Our garage and farm-supply customers need a small hand tool to draw gears, pulleys and bearings off shafts. We want a three-jaw gear puller, screw-driven, to sell boxed at the low end of the market.

1. Volume is 50,000 a year. Aim for a factory cost of €6, boxed.
2. It must grip parts of 40 to 65 mm outside diameter, with at least 60 mm of reach from the frame to the back of the part.
3. It must pull at least 8 kN. Where only two opposite sides of a part can be reached, it must still pull 5 kN.
4. It must also draw sleeves with bores of 42 to 45 mm, with no extra pieces in the box.
5. Users have a 12 mm spanner, 200 mm long. Full pull must take no more than 100 N on it, and the tool must hold its pull when the spanner is let go.
6. It pushes on shafts with 60 degree centre holes to DIN 332, and must push at least 45 mm without being reset.
7. The jaws must stay where the user sets them, as one hand is busy with the shaft.
8. Mass is at most 500 g. It must pack, assembled, into a carton 120 mm high and 100 x 100 mm inside.
9. It must show no rust after a year boxed in an unheated store.
10. The maker is a steel hand-tool works with hammers and presses. Its forging dies open in one straight line only, and assembly is bench work with hand spanners.

---

## What one tonne does to a small tool

The brief asks for 8 kN. I rate the tool at 9.8 kN, one tonne, so that a stubborn part leaves some margin. I also lay out the grip for 35 to 75 mm, a little beyond the 40 to 65 mm asked.

Each of three jaws then carries 9.8 / 3 = 3.27 kN. The screw takes the whole 9.8 kN in compression, plus the torque. With only two jaws the load per jaw stays the same, so the tool is rated at two thirds, 6.5 kN.

## Reach that folds into a 120 mm carton

The simplest layout hinges each jaw straight on the frame. Turning the jaw end for end would give the inside grip without extra pieces. But for 60 mm of reach below a frame 13.5 mm tall, each end must stand 67 mm from the pivot, plus about 8 mm of hook. With equal reach both ways the jaw is 150 mm long and does not stand in the carton.

I put a pair of links, 30 mm between holes, between frame and jaw. The jaw shrinks to 103 mm and still has a hook at each end. Folded upward, the tool takes about 86 x 74 x 106 mm.

At work the links slope outward, 36 degrees from vertical on a 75 mm gear and 19 degrees on a 35 mm one. Their tension draws the jaw's pivot inward, and the jaw's upper tail bears on the end of its lug as a fulcrum. Reach on a 75 mm gear is 30 x cos 36° + 49.5 - 6.75 = 67 mm.

## Two jaws from a three-jaw frame

Two jaws on lugs 120 degrees apart would pull off centre. A second frame would answer that, but costs another forging. One spare lug opposite one of the three does the same job, so the yoke has four.

The spare lug stands only 60 degrees from its neighbours, and this fixes the hole radius. With the holes 21 mm out, a pivot bolt's axis passes 4.7 mm from the next lug's boss, and the bolt head measures 4.5 mm to its corner. At 20 mm the gap would be 4.2 mm and the corner would catch.

The price is paid on small gears. The pull draws the toe tips toward a circle of about 41 mm, so there friction has to keep the toes in.

## The screw

At full stroke the point stands 70 mm below the yoke. Taken as a free-standing column of that length, an M8 core buckles at about 8.9 kN, hardly above the 8 kN required. An M10 core gives about 22 kN, so the thread is M10 x 1.5. The 7.3 mm nose is the smallest plain section: 9,800 / 41.9 = 234 MPa.

Torque at friction 0.12, in a small centre hole, is 9.8 kN x (0.24 lead + 0.63 thread + 0.25 point) mm = 11 N m, or 55 N on the spanner. A swivelling tip could save at most the last term. The hand force is already low, so the point stays part of the screw, which serves the cost aim. The lead angle is 3 degrees, well under the friction angle, so the thread holds its load.

The 12 mm hexagon is 15.5 mm tall. At full stroke on a 75 mm gear its top stands about 7 mm above the jaw tails, which leaves the spanner room to swing. A 7 mm head would sit below them.

## Jaws light enough to carry

The jaw is most stressed at the root of its toe. I estimate 600 MPa there, still to be tested. Ductile iron of the common 500-7 grade yields at about 320 MPa and would need nearly twice the thickness. The three jaws would grow from about 200 g to 340 g, and the tool to about 570 g. Forged C45, hardened and tempered to yield at about 800 MPa, keeps the shank at 6.5 mm and the hooks at 8 mm, and the tool under 500 g.

## Pivots and links

Each pair of links pulls 3.27 / cos 36° = 4.0 kN at most, or about 3.9 kN once friction at the tail takes its share. The bolt spans 13.56 mm over links and boss: 4.0 kN x 13.56 mm / 8 = 6.8 N m, which is 550 MPa on a 5 mm shank.

A class 4.8 bolt would bend. An M6 of that class would come to about 320 MPa against a yield of 340, and its 10 mm head would not pass the neighbouring lug. So the bolt is M5 in 23MnB4, hardened to class 10.9, with a yield of 940 MPa. Stock M5 bolts this short are threaded up to the head. This one is plain for 12.6 mm, through both shear planes, so the maker heads his own.

The links are C45 strip, 13 x 2.28 mm. Across a hole each carries 2,000 / (7.7 x 2.28) = 114 MPa. The link at the nut bears on only 1.3 mm of plain shank, at about 300 MPa, so the links are hardened too.

Friction in the joints keeps the jaws where they are set. With plain nuts it would fade as the faces bed in, and the nuts would need snugging again. A jaw and its links, held out level, weigh 0.9 N at up to 35 mm. At friction 0.12, on two faces of 3.2 mm mean radius, the joint at the lug needs 0.9 x 35 / (2 x 0.12 x 3.2) = 41 N to hold them. So each nut has a spring washer. Pressed flat, I estimate that it pushes with about 100 N, and loses about 15 N for each 0.1 mm of bedding in.

The washer must pass the neighbouring lug, 4.7 mm from the bolt's axis, so it is the narrow kind made for cap screws, 8.8 mm across and 1.6 mm thick. Links, boss, washer and nut take 13.56 + 1.6 + 4.7 = 19.86 mm. The bolt is 21.6 mm long, so that full thread passes right through the nut.

## Shapes that leave the dies

The jaw is forged lying flat, with 5 degrees of draft either side of one parting plane. Its toe face would come out as a ridge, so 1 mm is milled off to make it flat. The pivot hole is drilled in a jig.

The yoke is forged along its bore. The bore is drilled and tapped in one set-up, and the cross holes are drilled in a jig. The screw is cold headed and its thread rolled, then the nose and point are turned. Links are pierced and blanked; their 5.3 mm holes are more than twice the strip's thickness, which spares the punches.

The C45 pieces are phosphated and oiled. The bolts are zinc plated, and baked because steel this hard can crack from plating. The only bought pieces are six M5 all-metal lock nuts to ISO 7719 and six M5 spring washers to DIN 7980. The washers come with a zinc flake coat, as plating could crack them too.

## Assembly

1. Run the oiled screw into the yoke from above, point first.
2. Fit a pair of links to each of three lugs, with bolt, spring washer and nut.
3. Slide a jaw between each pair and bolt it the same way.
4. Tighten the nuts until the spring washers are flat and the joints move stiffly by hand, then fold and box.

## Check against the brief

- **Cost, €6:** not costed; forgings, hardening, coatings, bought pieces and carton have still to be priced at 50,000 a year. The reversible jaw, the one-piece screw, and a single link and bolt design used six times each serve it.
- **Outside grip, 40 to 65 mm:** met by layout, 35 to 75 mm; grip on oily parts to be tested. At friction 0.1 I expect the toes to creep on gears under 42 mm, to a 26 mm circle. That leaves 7 mm of toe under a 40 mm gear.
- **Reach, 60 mm:** met, 67 mm.
- **Pull, 8 kN and 5 kN:** rated 9.8 and 6.5 kN; the toe root is to be proved by test.
- **Bores, 42 to 45 mm:** to be tested; I expect 38 to 50 mm. Turning the jaws, or moving one to the spare lug, takes two 8 mm spanners, which are not in the box. The brief names only a 12 mm one, and heads that size would not pass the neighbouring lug. Can the buyer count on users owning two 8 mm spanners?
- **Hand force, 100 N:** met, 55 N with the screw oiled, and under 90 N in a large centre hole.
- **Holding the pull:** met, by the 3 degree lead angle, against a friction angle of about 8 degrees at friction 0.12.
- **Spanner and centre hole:** met, with a 12 mm hexagon and a 60 degree point.
- **Stroke, 45 mm:** met, 34 turns x 1.5 = 51 mm. With the jaws reversed for a bore, their upper ends stand about level with the hexagon's top at full stroke, so the last few millimetres are turned in short swings between them.
- **Jaws stay put:** to be tested. After 0.1 mm of bedding in, I expect the spring washers to press with 85 N, twice the 41 N needed.
- **Mass, 500 g:** met, about 428 g, though 14% over the 375 g that sellers list for this size.
- **Carton, 100 x 100 x 120 mm:** met, 86 x 74 mm and 106 mm tall folded.
- **Rust:** to be tested.

One weakness remains with the user. Nothing limits the torque, and 20 N m on an oiled screw would pull about 18 kN. The carton and a leaflet in it, neither drawn yet, are to show the torque limits, each with its hand force on a 200 mm spanner: 11 N m (55 N), and 7 N m (35 N) on two jaws, in a small centre hole, but 14 and 9 N m (70 and 45 N) in one as wide as the nose. There the point's term grows to 0.12 x 3.65 / sin 30° = 0.88 mm, and 11 and 7 N m would pull only 6.3 and 4.0 kN. The hook that grips, toe or tail, must bend open and let go before any piece breaks. By the estimates above the toes yield first, at 9.8 x 800 / 600 = 13 kN on three jaws, against 9.8 x 940 / 550 = 17 kN for the bolts. Tools must be pulled to destruction on three jaws, on two and in a bore, and the hooks' temper and root size changed if anything else breaks first, perhaps at some cost in mass.

To the buyer: the hooks of the model that follows have still to be pulled to destruction. That holds up its release.

design.py (build123d, millimetres) builds the pieces and their assembly, and ends with product, the parts list, where each made piece names the folder of its shop programs. Its other words: bodies: what moves as one, the first standing still; joints: a tree, each at 0 in the pose drawn; lifted: off the floor for this move; stops: copies that meet at the end of a range; order: each copy with the way it comes from, and how far; show: about six seconds of the product at work; comes_out: pulls right out; yearly: how many are made in a year; spec: the ratings, loads, sizes and flows of such a product.

FILE: design.py
"""Three-jaw gear puller, 3 inch: forged yoke and jaws, stamped links, cold-headed forcing screw and pivot bolts."""

from math import cos, radians, tan

from build123d import *


# Forcing screw, ISO 965 M10 x 1.5, fit 6g/6H; its origin is the point
THREAD_D, PITCH, SCREW_LENGTH = 10, 1.5, 104  # the rolled thread is drawn plain
HEAD_AF, HEAD_D, HEAD_HEIGHT, HEAD_EDGE = 12, 13.4, 15.5, 1.2  # for a 12 mm spanner, ISO 691
NECK_LENGTH, NECK_FILLET = 4, 0.5
NOSE_D, NOSE_LENGTH = 7.3, 12.5
POINT_ANGLE, POINT_D = 60, 0.6  # for a DIN 332 centre hole
HEAD_Z = SCREW_LENGTH - HEAD_HEIGHT
THREAD_END = HEAD_Z - NECK_LENGTH
POINT_LENGTH = (NOSE_D - POINT_D) / 2 / tan(radians(POINT_ANGLE / 2))
LEAD_IN = (THREAD_D - NOSE_D) / 2

# Pivots: M5-6g bolts and ISO 7719 nuts; a bolt's origin is the middle of its head's underside
BOLT_D, BOLT_PITCH, BOLT_LENGTH, BOLT_TIP, NUT_HEIGHT = 5, 0.8, 21.6, 0.6, 4.7
WASHER_D, WASHER_HOLE, WASHER_HEIGHT, WASHER_SLIT = 8.8, 5.1, 1.6, 0.5  # DIN 7980, drawn pressed flat; it passes the next lug
BOLT_AF, BOLT_HEAD_D, BOLT_HEAD, BOLT_EDGE, BOLT_FILLET = 8, 9, 3.5, 0.6, 0.2
DISH_D, DISH_DEPTH = 6.5, 0.4
BOLT_SHANK = 12.6  # plain through both shear planes
PIVOT_HOLE = 5.3  # ISO 273 fine
BOSS_WIDTH = 9  # over the coined bosses of lug and jaw alike

DRAFT = 5  # both forgings

# Yoke; its origin is the middle of the bore
HUB_D, HUB_HEIGHT, HUB_FILLET = 22, 13.5, 3
COUNTERSINK_D, DIMPLE_DEPTH = 11, 2  # the bore is tapped through, into a forged dimple underneath
JAW_LUGS, SPARE_LUG = (210, 330, 90), 270
LUGS = (*JAW_LUGS, SPARE_LUG)
LUG_REACH, LUG_WIDTH, LUG_END_HEIGHT, LUG_CORNER, LUG_EDGE_R = 27, 7.4, 12, 2, 1.5
LUG_END_DRAFT = 15  # keeps a leaning tail off the lug's lower corner, where it would lever the toe open
LUG_HOLE_R = 21  # the spare lug has the same hole
LUG_BOSS_D, LUG_BOSS_SLOPE = 7.6, 45  # with the lug's round edges, it leaves the next lug's bolt head a way in
LUG_BOSS_DRAFT, LUG_BOSS_SINK = 3.5, 0.5  # each half lies so far into the parting, for draft at its rim

# Link; its origin is the middle of the inner hole, on the underside
LINK_PITCH, LINK_WIDTH, LINK_THICK = 30, 13, 2.28  # 13 gauge strip

# Jaw; its origin is the pivot, x points away from the screw and y toward the tail
SHANK_THICK, HOOK_THICK, JAW_BOSS_D, STEP_RUN, STEP_R = 6.5, 8, 14.5, 0.7, 1
WEB_THICK = 3.2  # both sides have the same panels
TOE_FACE, TOE_ROOT, TOE_TIP, TOE_STEP, HEEL = -49.5, 0.5, -7.5, -37.5, -58
TOE_STOCK = 1  # milled off the toe's face
TAIL_FACE, TAIL_ROOT, TAIL_TIP, TAIL_STEP, TAIL_TOP, TAIL_BACK = 37.5, 0, 8.5, 26, 44, -11
TAIL_CROWN, TAIL_UNDERCUT = 1, 10  # the undercut keeps a reversed jaw in bores of 38 to 50 mm
BELLY = ((0.6, -27), (-4.7, -7))  # the inner edge passes through these
THROAT, BACK_END = ((1.8, 19), (6.7, 2)), (10.5, -50)  # and the outer edge through these
EDGE_R, TIP_R, ROOT_R, TAIL_NOSE_R, TAIL_BACK_R = 0.8, 1.2, 2.3, 3.5, 6
RIM, PANEL_ENDS, PANEL_CORNERS, PANEL_DRAFT, PANEL_FILLET = 3.1, (-34, 22), (2.3, 2.7, 1.5), 15, 0.8

# Folded pose: the links lean outward, the jaws lean their tails inward and stand on their heels
LINK_LEAN, JAW_LEAN = (10, 16, 10), (9.5, 13.5, 9.5)
YOKE_Z, POINT_Z, HEAD_TURN = 27.7, 2.2, -15
BOLT_FLIP = (180, 0, 180, 180, 0, 0)  # the side that each head is on
BOLT_TURN, NUT_TURN = (20, 0, 0, 0, 10, 10), (0, 20, 10, 0, 20, 20)

# Movement. Swing is the links' angle from upright, spread the angle from the links to the jaw's toe
SWING_IN = (-23, -23, -16.5)  # the tail meets the yoke; that of the rear jaw meets the spare lug
SWING_DOWN = 212  # the links meet the hub. At work they stand at 144 for a 75 mm gear, 161 for a 35 mm one
SPREAD_LIMITS = (12, 143)  # the belly, or the tail, meets the lug
CLEAR_POSE = (60, 90)  # with the screw out, either pivot is free from end to end while the other stands here
TURNS_IN = 34  # down to the thread's run-out
TURNS_OUT = 52  # the thread lets go after 13 turns; the straight lift clear of the jaws counts as turns
RATED_PULL = 9800  # N on three jaws; two bear two thirds of it
RATED_TORQUE = 11  # N m: gives that pull with the screw oiled, as shipped; 7 on two jaws
LISTED_MASS = 375


def round_corner(sketch, corner, radius):
    fillet(sketch.vertices().sort_by_distance((*corner, 0))[0], radius)


def top_edges(half):
    """The edges of half a forging where its drafted flanks meet its top."""
    steep = tan(radians(DRAFT + 1))
    flanks = half.faces().filter_by(lambda face: 0 < face.normal_at().Z < steep)
    tops = half.faces().filter_by(lambda face: face.normal_at().Z > steep)
    return [edge for edge in flanks.edges() if edge in tops.edges()]


def make_screw():
    with BuildPart() as screw:
        with BuildSketch(Plane.XZ) as profile:
            Polygon((0, 0), (POINT_D / 2, 0), (NOSE_D / 2, POINT_LENGTH), (NOSE_D / 2, NOSE_LENGTH),
                    (THREAD_D / 2, NOSE_LENGTH + LEAD_IN), (THREAD_D / 2, HEAD_Z), (HEAD_D / 2, HEAD_Z),
                    (HEAD_D / 2, SCREW_LENGTH), (0, SCREW_LENGTH), align=None)
            round_corner(profile, (THREAD_D / 2, HEAD_Z), NECK_FILLET)
            round_corner(profile, (HEAD_D / 2, SCREW_LENGTH), HEAD_EDGE)
        revolve(axis=Axis.Z)
        with BuildSketch():
            RegularPolygon(HEAD_AF / 2, 6, major_radius=False)
        extrude(amount=SCREW_LENGTH, mode=Mode.INTERSECT)
    return screw.part


def lug_pins():
    """At each lug's hole: z along the hole, x outward, y up."""
    return [Rot(Z=angle) * Pos(X=LUG_HOLE_R) * Rot(X=90) for angle in LUGS]


def yoke_forging():
    lug_end = (LUG_REACH - LUG_END_HEIGHT / 2 * tan(radians(LUG_END_DRAFT)), LUG_END_HEIGHT / 2)
    with BuildPart() as boss:
        with BuildSketch(Plane.XY.offset(BOSS_WIDTH / 2)):
            with Locations((0, -LUG_BOSS_SINK)):
                Circle(LUG_BOSS_D / 2)
        extrude(amount=LUG_WIDTH - BOSS_WIDTH, taper=-LUG_BOSS_SLOPE)
        mirror(about=Plane.XY)
        with BuildSketch(Plane.ZX):
            Rectangle(BOSS_WIDTH, 2 * LUG_BOSS_D)
        extrude(amount=LUG_BOSS_D, taper=LUG_BOSS_DRAFT, mode=Mode.INTERSECT)
    with BuildPart() as yoke:
        with BuildSketch() as plan:
            Circle(HUB_D / 2)
            with Locations(*[Rot(Z=angle) for angle in LUGS]):
                Rectangle(LUG_REACH + 1, LUG_WIDTH, align=(Align.MIN, Align.CENTER))
            fillet(plan.vertices().filter_by(lambda v: Vector(v).length < LUG_HOLE_R and abs(v.Y) > 0.1), HUB_FILLET)
        extrude(amount=HUB_HEIGHT)
        draft(yoke.faces().filter_by(Plane.XY, reverse=True), Plane.XY, DRAFT)
        with BuildSketch(Plane.XZ) as side:
            shoulder = (HUB_D / 2 + HUB_FILLET, HUB_HEIGHT / 2)
            Polygon((0, 0), (LUG_REACH, 0), lug_end, shoulder, (0, HUB_HEIGHT / 2), align=None)
            round_corner(side, lug_end, LUG_CORNER)
            round_corner(side, shoulder, LUG_REACH)
        revolve(axis=Axis.Z, mode=Mode.INTERSECT)
        fillet(top_edges(yoke.part), LUG_EDGE_R)
        with Locations(*lug_pins()):
            add(boss.part)
        mirror(about=Plane.XY)
        with BuildSketch(Plane.YX.offset(HUB_HEIGHT / 2)):
            Circle(COUNTERSINK_D / 2)
        extrude(amount=-DIMPLE_DEPTH, taper=45, mode=Mode.SUBTRACT)
    return yoke.part


def make_yoke():
    with BuildPart() as yoke:
        add(yoke_forging())
        with Locations(*lug_pins()):
            Cylinder(PIVOT_HOLE / 2, BOSS_WIDTH, mode=Mode.SUBTRACT)
        with Locations(Plane.XY.offset(HUB_HEIGHT / 2)):
            CounterSinkHole(THREAD_D / 2, COUNTERSINK_D / 2, counter_sink_angle=90)
    return yoke.part


def make_link():
    with BuildPart() as link:
        with BuildSketch():
            SlotCenterPoint((0, LINK_PITCH / 2), (0, LINK_PITCH), LINK_WIDTH)
            with Locations((0, 0), (0, LINK_PITCH)):
                Circle(PIVOT_HOLE / 2, mode=Mode.SUBTRACT)
        extrude(amount=LINK_THICK)
    return link.part


def jaw_outline():
    toe_root, toe_tip = (TOE_ROOT, TOE_FACE + TOE_STOCK), (TOE_TIP, TOE_FACE + TOE_STOCK)
    tail_root, tail_tip = (TAIL_ROOT, TAIL_FACE + (TAIL_TIP - TAIL_ROOT) * tan(radians(TAIL_UNDERCUT))), (TAIL_TIP, TAIL_FACE)
    tail_back, tail_nose = (TAIL_BACK, TAIL_TOP), (TAIL_TIP, TAIL_TOP)
    with BuildSketch() as outline:
        with BuildLine():
            arc = ThreePointArc(toe_root, *BELLY)
            TangentArc(arc @ 1, tail_back, tangent=arc % 1)
            SagittaArc(tail_back, tail_nose, TAIL_CROWN)
            Polyline(tail_nose, tail_tip, tail_root)
            arc = ThreePointArc(tail_root, *THROAT)
            for end in (BACK_END, (0, HEEL), toe_tip):
                arc = TangentArc(arc @ 1, end, tangent=arc % 1)
            Line(toe_tip, toe_root)
        make_face()
        for corner, radius in ((toe_tip, TIP_R), (toe_root, ROOT_R), (tail_tip, TIP_R), (tail_root, ROOT_R),
                               (tail_nose, TAIL_NOSE_R), (tail_back, TAIL_BACK_R)):
            round_corner(outline, corner, radius)
    return outline.sketch


def jaw_forging():
    outline = jaw_outline()
    steps = [(TAIL_STEP, HOOK_THICK / 2), (TAIL_STEP - STEP_RUN, SHANK_THICK / 2),
             (TOE_STEP + STEP_RUN, SHANK_THICK / 2), (TOE_STEP, HOOK_THICK / 2)]
    with BuildPart() as jaw:
        extrude(outline, amount=BOSS_WIDTH / 2, dir=(0, 0, 1))
        draft(jaw.faces().filter_by(Plane.XY, reverse=True), Plane.XY, DRAFT)
        with BuildSketch(Plane.YZ) as side:  # both hooks are thicker than the shank
            Polygon((HEEL - 1, -1), (-HEEL, -1), (-HEEL, HOOK_THICK / 2), *steps, (HEEL - 1, HOOK_THICK / 2), align=None)
            for corner in steps:
                round_corner(side, corner, STEP_R)
        extrude(amount=JAW_BOSS_D, both=True, mode=Mode.INTERSECT)
        fillet(top_edges(jaw.part), EDGE_R)
        with BuildSketch(Plane.XY.offset(SHANK_THICK / 2)) as panels:
            add(outline)
            offset(amount=-RIM)
            with Locations((0, sum(PANEL_ENDS) / 2)):
                Rectangle(2 * JAW_BOSS_D, PANEL_ENDS[1] - PANEL_ENDS[0], mode=Mode.INTERSECT)
            Circle(JAW_BOSS_D / 2, mode=Mode.SUBTRACT)
            for y, radius in zip((*PANEL_ENDS, 0), PANEL_CORNERS):
                fillet(panels.vertices().filter_by_position(Axis.Y, y - JAW_BOSS_D / 2, y + JAW_BOSS_D / 2), radius)
        extrude(amount=(WEB_THICK - SHANK_THICK) / 2, taper=PANEL_DRAFT, mode=Mode.SUBTRACT)
        fillet(jaw.faces().filter_by(Plane.XY).group_by(Axis.Z)[1].edges(), PANEL_FILLET)
        with BuildSketch():
            Circle(JAW_BOSS_D / 2)
        extrude(amount=BOSS_WIDTH / 2, taper=DRAFT)
        fillet(jaw.faces().sort_by(Axis.Z)[-1].edges(), EDGE_R)
        mirror(about=Plane.XY)
    return jaw.part


def make_jaw():
    with BuildPart() as jaw:
        add(jaw_forging())
        with BuildSketch():  # the toe's face is milled flat
            SlotCenterPoint((TOE_TIP, TOE_FACE + ROOT_R), (TOE_ROOT - ROOT_R, TOE_FACE + ROOT_R), 2 * ROOT_R)
        extrude(amount=HOOK_THICK, both=True, mode=Mode.SUBTRACT)
        Hole(PIVOT_HOLE / 2)
    return jaw.part


def make_bolt():
    with BuildPart() as bolt:
        with BuildSketch(Plane.XZ) as profile:
            Polygon((0, -BOLT_LENGTH), (BOLT_D / 2 - BOLT_TIP, -BOLT_LENGTH), (BOLT_D / 2, BOLT_TIP - BOLT_LENGTH), (BOLT_D / 2, 0),
                    (BOLT_HEAD_D / 2, 0), (BOLT_HEAD_D / 2, BOLT_HEAD), (DISH_D / 2, BOLT_HEAD),
                    (DISH_D / 2 - DISH_DEPTH, BOLT_HEAD - DISH_DEPTH), (0, BOLT_HEAD - DISH_DEPTH), align=None)
            round_corner(profile, (BOLT_D / 2, 0), BOLT_FILLET)
            round_corner(profile, (BOLT_HEAD_D / 2, BOLT_HEAD), BOLT_EDGE)
        revolve(axis=Axis.Z)
        with BuildSketch():
            RegularPolygon(BOLT_AF / 2, 6, major_radius=False)
        extrude(amount=BOLT_LENGTH, both=True, mode=Mode.INTERSECT)
    return bolt.part


def make_nut():
    corner = BOLT_AF / 2 / cos(radians(30))
    with BuildPart() as nut:
        with BuildSketch(Plane.XZ) as profile:
            Rectangle(corner, NUT_HEIGHT, align=Align.MIN)
            chamfer(profile.vertices().group_by(Axis.X)[-1], corner - BOLT_AF / 2)
        revolve(axis=Axis.Z)
        with BuildSketch():
            RegularPolygon(corner, 6)
        extrude(amount=NUT_HEIGHT, mode=Mode.INTERSECT)
        Hole(BOLT_D / 2)
    return nut.part


def make_washer():
    with BuildPart() as washer:
        with BuildSketch():
            Circle(WASHER_D / 2)
            Circle(WASHER_HOLE / 2, mode=Mode.SUBTRACT)
            with Locations((WASHER_D / 2, 0)):
                Rectangle(WASHER_D / 2, WASHER_SLIT, mode=Mode.SUBTRACT)
        extrude(amount=WASHER_HEIGHT)
    return washer.part


SETS = (1, 2, 3)
GRIP = BOSS_WIDTH / 2 + LINK_THICK
link_frames = [Pos(Z=YOKE_Z) * pin * Rot(Z=-lean) for pin, lean in zip(lug_pins(), LINK_LEAN)]
jaw_frames = [frame * Pos(Y=LINK_PITCH) * Rot(Z=link + jaw) for frame, link, jaw in zip(link_frames, LINK_LEAN, JAW_LEAN)]
pivot_frames = [frame for pair in zip(link_frames, jaw_frames) for frame in pair]
bolt_frames = [frame * Rot(X=flip) for frame, flip in zip(pivot_frames, BOLT_FLIP)]

if __name__ == "__main__":
    jaw, link, bolt, nut, washer = make_jaw(), make_link(), make_bolt(), make_nut(), make_washer()
    assembly = Compound(children=[
        Pos(Z=YOKE_Z) * make_yoke(),  # Yoke-1
        Pos(Z=POINT_Z) * Rot(Z=HEAD_TURN) * make_screw(),  # Forcing screw-1
        *[frame * jaw for frame in jaw_frames],  # Jaw
        *[frame * Pos(Z=z) * link for frame in link_frames for z in (BOSS_WIDTH / 2, -GRIP)],  # Link
        *[frame * Pos(Z=GRIP) * Rot(Z=turn) * bolt for frame, turn in zip(bolt_frames, BOLT_TURN)],  # Pivot bolt
        *[frame * Rot(X=180) * Pos(Z=GRIP + WASHER_HEIGHT) * Rot(Z=turn) * nut for frame, turn in zip(bolt_frames, NUT_TURN)],  # Pivot nut
        *[frame * Rot(X=180) * Pos(Z=GRIP) * washer for frame in bolt_frames],  # Spring washer
    ])


def pose(n, swing, spread):
    """The two joint values of jaw set n."""
    link, jaw = LINK_LEAN[n - 1], JAW_LEAN[n - 1]
    return {f"swing {n}": swing - link, f"tilt {n}": link + jaw - spread}


def all_jaws(swing, spread):
    return {joint: value for n in SETS for joint, value in pose(n, swing, spread).items()}


def hinges(n):
    swing, tilt, free = f"swing {n}", f"tilt {n}", pose(n, *CLEAR_POSE)
    ends = [pose(n, *end) for end in zip((SWING_IN[n - 1], SWING_DOWN), SPREAD_LIMITS)]
    return [{"name": name, "type": "hinge", "on": on, "moves": moves, "at": list(frame.position), "axis": list(-frame.z_axis.direction),
             "range": sorted(end[name] for end in ends), "after": {"screw": 360 * TURNS_OUT, other: free[other]},
             "holds_by": [f"Link-{2 * n}", boss], "lifted": True}
            for name, other, on, moves, frame, boss in (
                (swing, tilt, "yoke", f"links {n}", link_frames[n - 1], "Yoke-1"),
                (tilt, swing, f"links {n}", f"jaw {n}", jaw_frames[n - 1], f"Jaw-{n}"))]


def stops(n):
    swing, tilt = hinges(n)
    meets = ((swing, 0, f"Jaw-{n}"), (swing, 1, f"Link-{2 * n}"), (tilt, 0, f"Jaw-{n}"), (tilt, 1, f"Jaw-{n}"))
    return [{"joint": joint["name"], "at": joint["range"][end], "between": [copy, "Yoke-1"]} for joint, end, copy in meets]


def put(copy, way, travel):
    return {"put": [copy], "from": list(way), "travel": travel}


def bolt_up(k):
    """The nut draws the links onto the boss until friction holds the pivot; its pinched thread keeps it from turning.
    The spring washer keeps up the pressure as the faces bed in."""
    way = bolt_frames[k - 1].z_axis.direction
    clear = BOLT_LENGTH - 2 * GRIP + 0.5
    return [put(f"Pivot bolt-{k}", way, BOLT_LENGTH), put(f"Spring washer-{k}", -way, clear),
            put(f"Pivot nut-{k}", -way, clear - WASHER_HEIGHT)]


def fit_links(n):
    return [*(put(f"Link-{k}", link_frames[n - 1].y_axis.direction, LINK_PITCH) for k in (2 * n - 1, 2 * n)), *bolt_up(2 * n - 1)]


def fit_jaw(n):
    return [put(f"Jaw-{n}", jaw_frames[n - 1].x_axis.direction, LINK_PITCH), *bolt_up(2 * n)]


STEEL = {"material": "steel C45", "finish": "#7d7c82 matt grey steel"}  # hardened, tumbled, phosphated and oiled
THREAD, BOLT_THREAD = {"d": THREAD_D, "pitch": PITCH}, {"d": BOLT_D, "pitch": BOLT_PITCH}

product = {
    "name": "Three-jaw gear puller",
    "yearly": 50000,
    "pieces": {
        "Yoke": {"folder": "yoke", **STEEL,
                 "threads": [{"male": False, **THREAD, "from": [0, 0, -HUB_HEIGHT / 2], "to": [0, 0, HUB_HEIGHT / 2]}]},
        "Forcing screw": {"folder": "forcing_screw", **STEEL,
                          "threads": [{"male": True, **THREAD, "from": [0, 0, NOSE_LENGTH], "to": [0, 0, THREAD_END]}]},
        "Jaw": {"folder": "jaw", **STEEL},
        "Link": {"folder": "link", **STEEL},
        # Each bolt carries 3.9 kN, which bends its shank with 540 MPa: more than class 4.8 bears, so it is hardened to 10.9
        "Pivot bolt": {"folder": "pivot_bolt", "material": "bolt steel 23MnB4", "finish": "zinc steel",
                       "threads": [{"male": True, **BOLT_THREAD, "from": [0, 0, -BOLT_LENGTH], "to": [0, 0, -BOLT_SHANK]}]},
        "Pivot nut": {"bought": "ISO 7719 M5 all-metal lock nut, class 10", "finish": "zinc steel",
                      "threads": [{"male": False, **BOLT_THREAD, "from": [0, 0, 0], "to": [0, 0, NUT_HEIGHT]}]},
        "Spring washer": {"bought": "DIN 7980 M5 spring washer, zinc flake coated", "finish": "zinc steel"},
    },
    "bodies": {
        "yoke": ["Yoke-1"],
        "screw": ["Forcing screw-1"],
        **{f"links {n}": [f"{piece}-{k}" for piece in ("Link", "Pivot bolt", "Pivot nut", "Spring washer") for k in (2 * n - 1, 2 * n)] for n in SETS},
        **{f"jaw {n}": [f"Jaw-{n}"] for n in SETS},
    },
    "joints": [
        {"name": "screw", "type": "screw", "on": "yoke", "moves": "screw", "at": [0, 0, YOKE_Z], "axis": [0, 0, 1],
         "pitch": PITCH, "range": [-360 * TURNS_IN, 360 * TURNS_OUT], "comes_out": True, "lifted": True},
        *[joint for n in SETS for joint in hinges(n)],
    ],
    # Under load each tail bears on the middle of its lug's end, and the pull draws the toe tips toward a 41 mm circle.
    # On a small oily gear (friction 0.1) they settle on a 26 mm circle, 4.5 mm under the rim of a 35 mm gear
    "stops": [stop for n in SETS for stop in stops(n)],
    "order": [
        {"put": ["Yoke-1"]},
        put("Forcing screw-1", (0, 0, 1), YOKE_Z + HUB_HEIGHT),
        *[step for n in SETS for step in fit_links(n)],
        *[step for n in SETS for step in fit_jaw(n)],
    ],
    "show": [
        {"move": all_jaws(80, 85), "seconds": 1},
        {"move": all_jaws(125, 140), "seconds": 1},
        {"move": all_jaws(150, 143), "seconds": 1},
        {"move": {"screw": -360 * TURNS_IN}, "seconds": 3.5, "steady": True},
    ],
    "spec": {
        "grams": LISTED_MASS,
        "loads": [{"joint": "screw", "newton_metres": RATED_TORQUE},
                  {"on": "Forcing screw-1", "newtons": RATED_PULL, "way": [0, 0, 1], "at": [0, 0, POINT_Z + POINT_LENGTH / 2]},
                  *[{"on": f"Jaw-{n}", "newtons": RATED_PULL / 3, "way": [0, 0, -1],
                     "at": list((frame * Pos(TOE_TIP, TOE_FACE)).position)} for n, frame in zip(SETS, jaw_frames)]],
    },
}
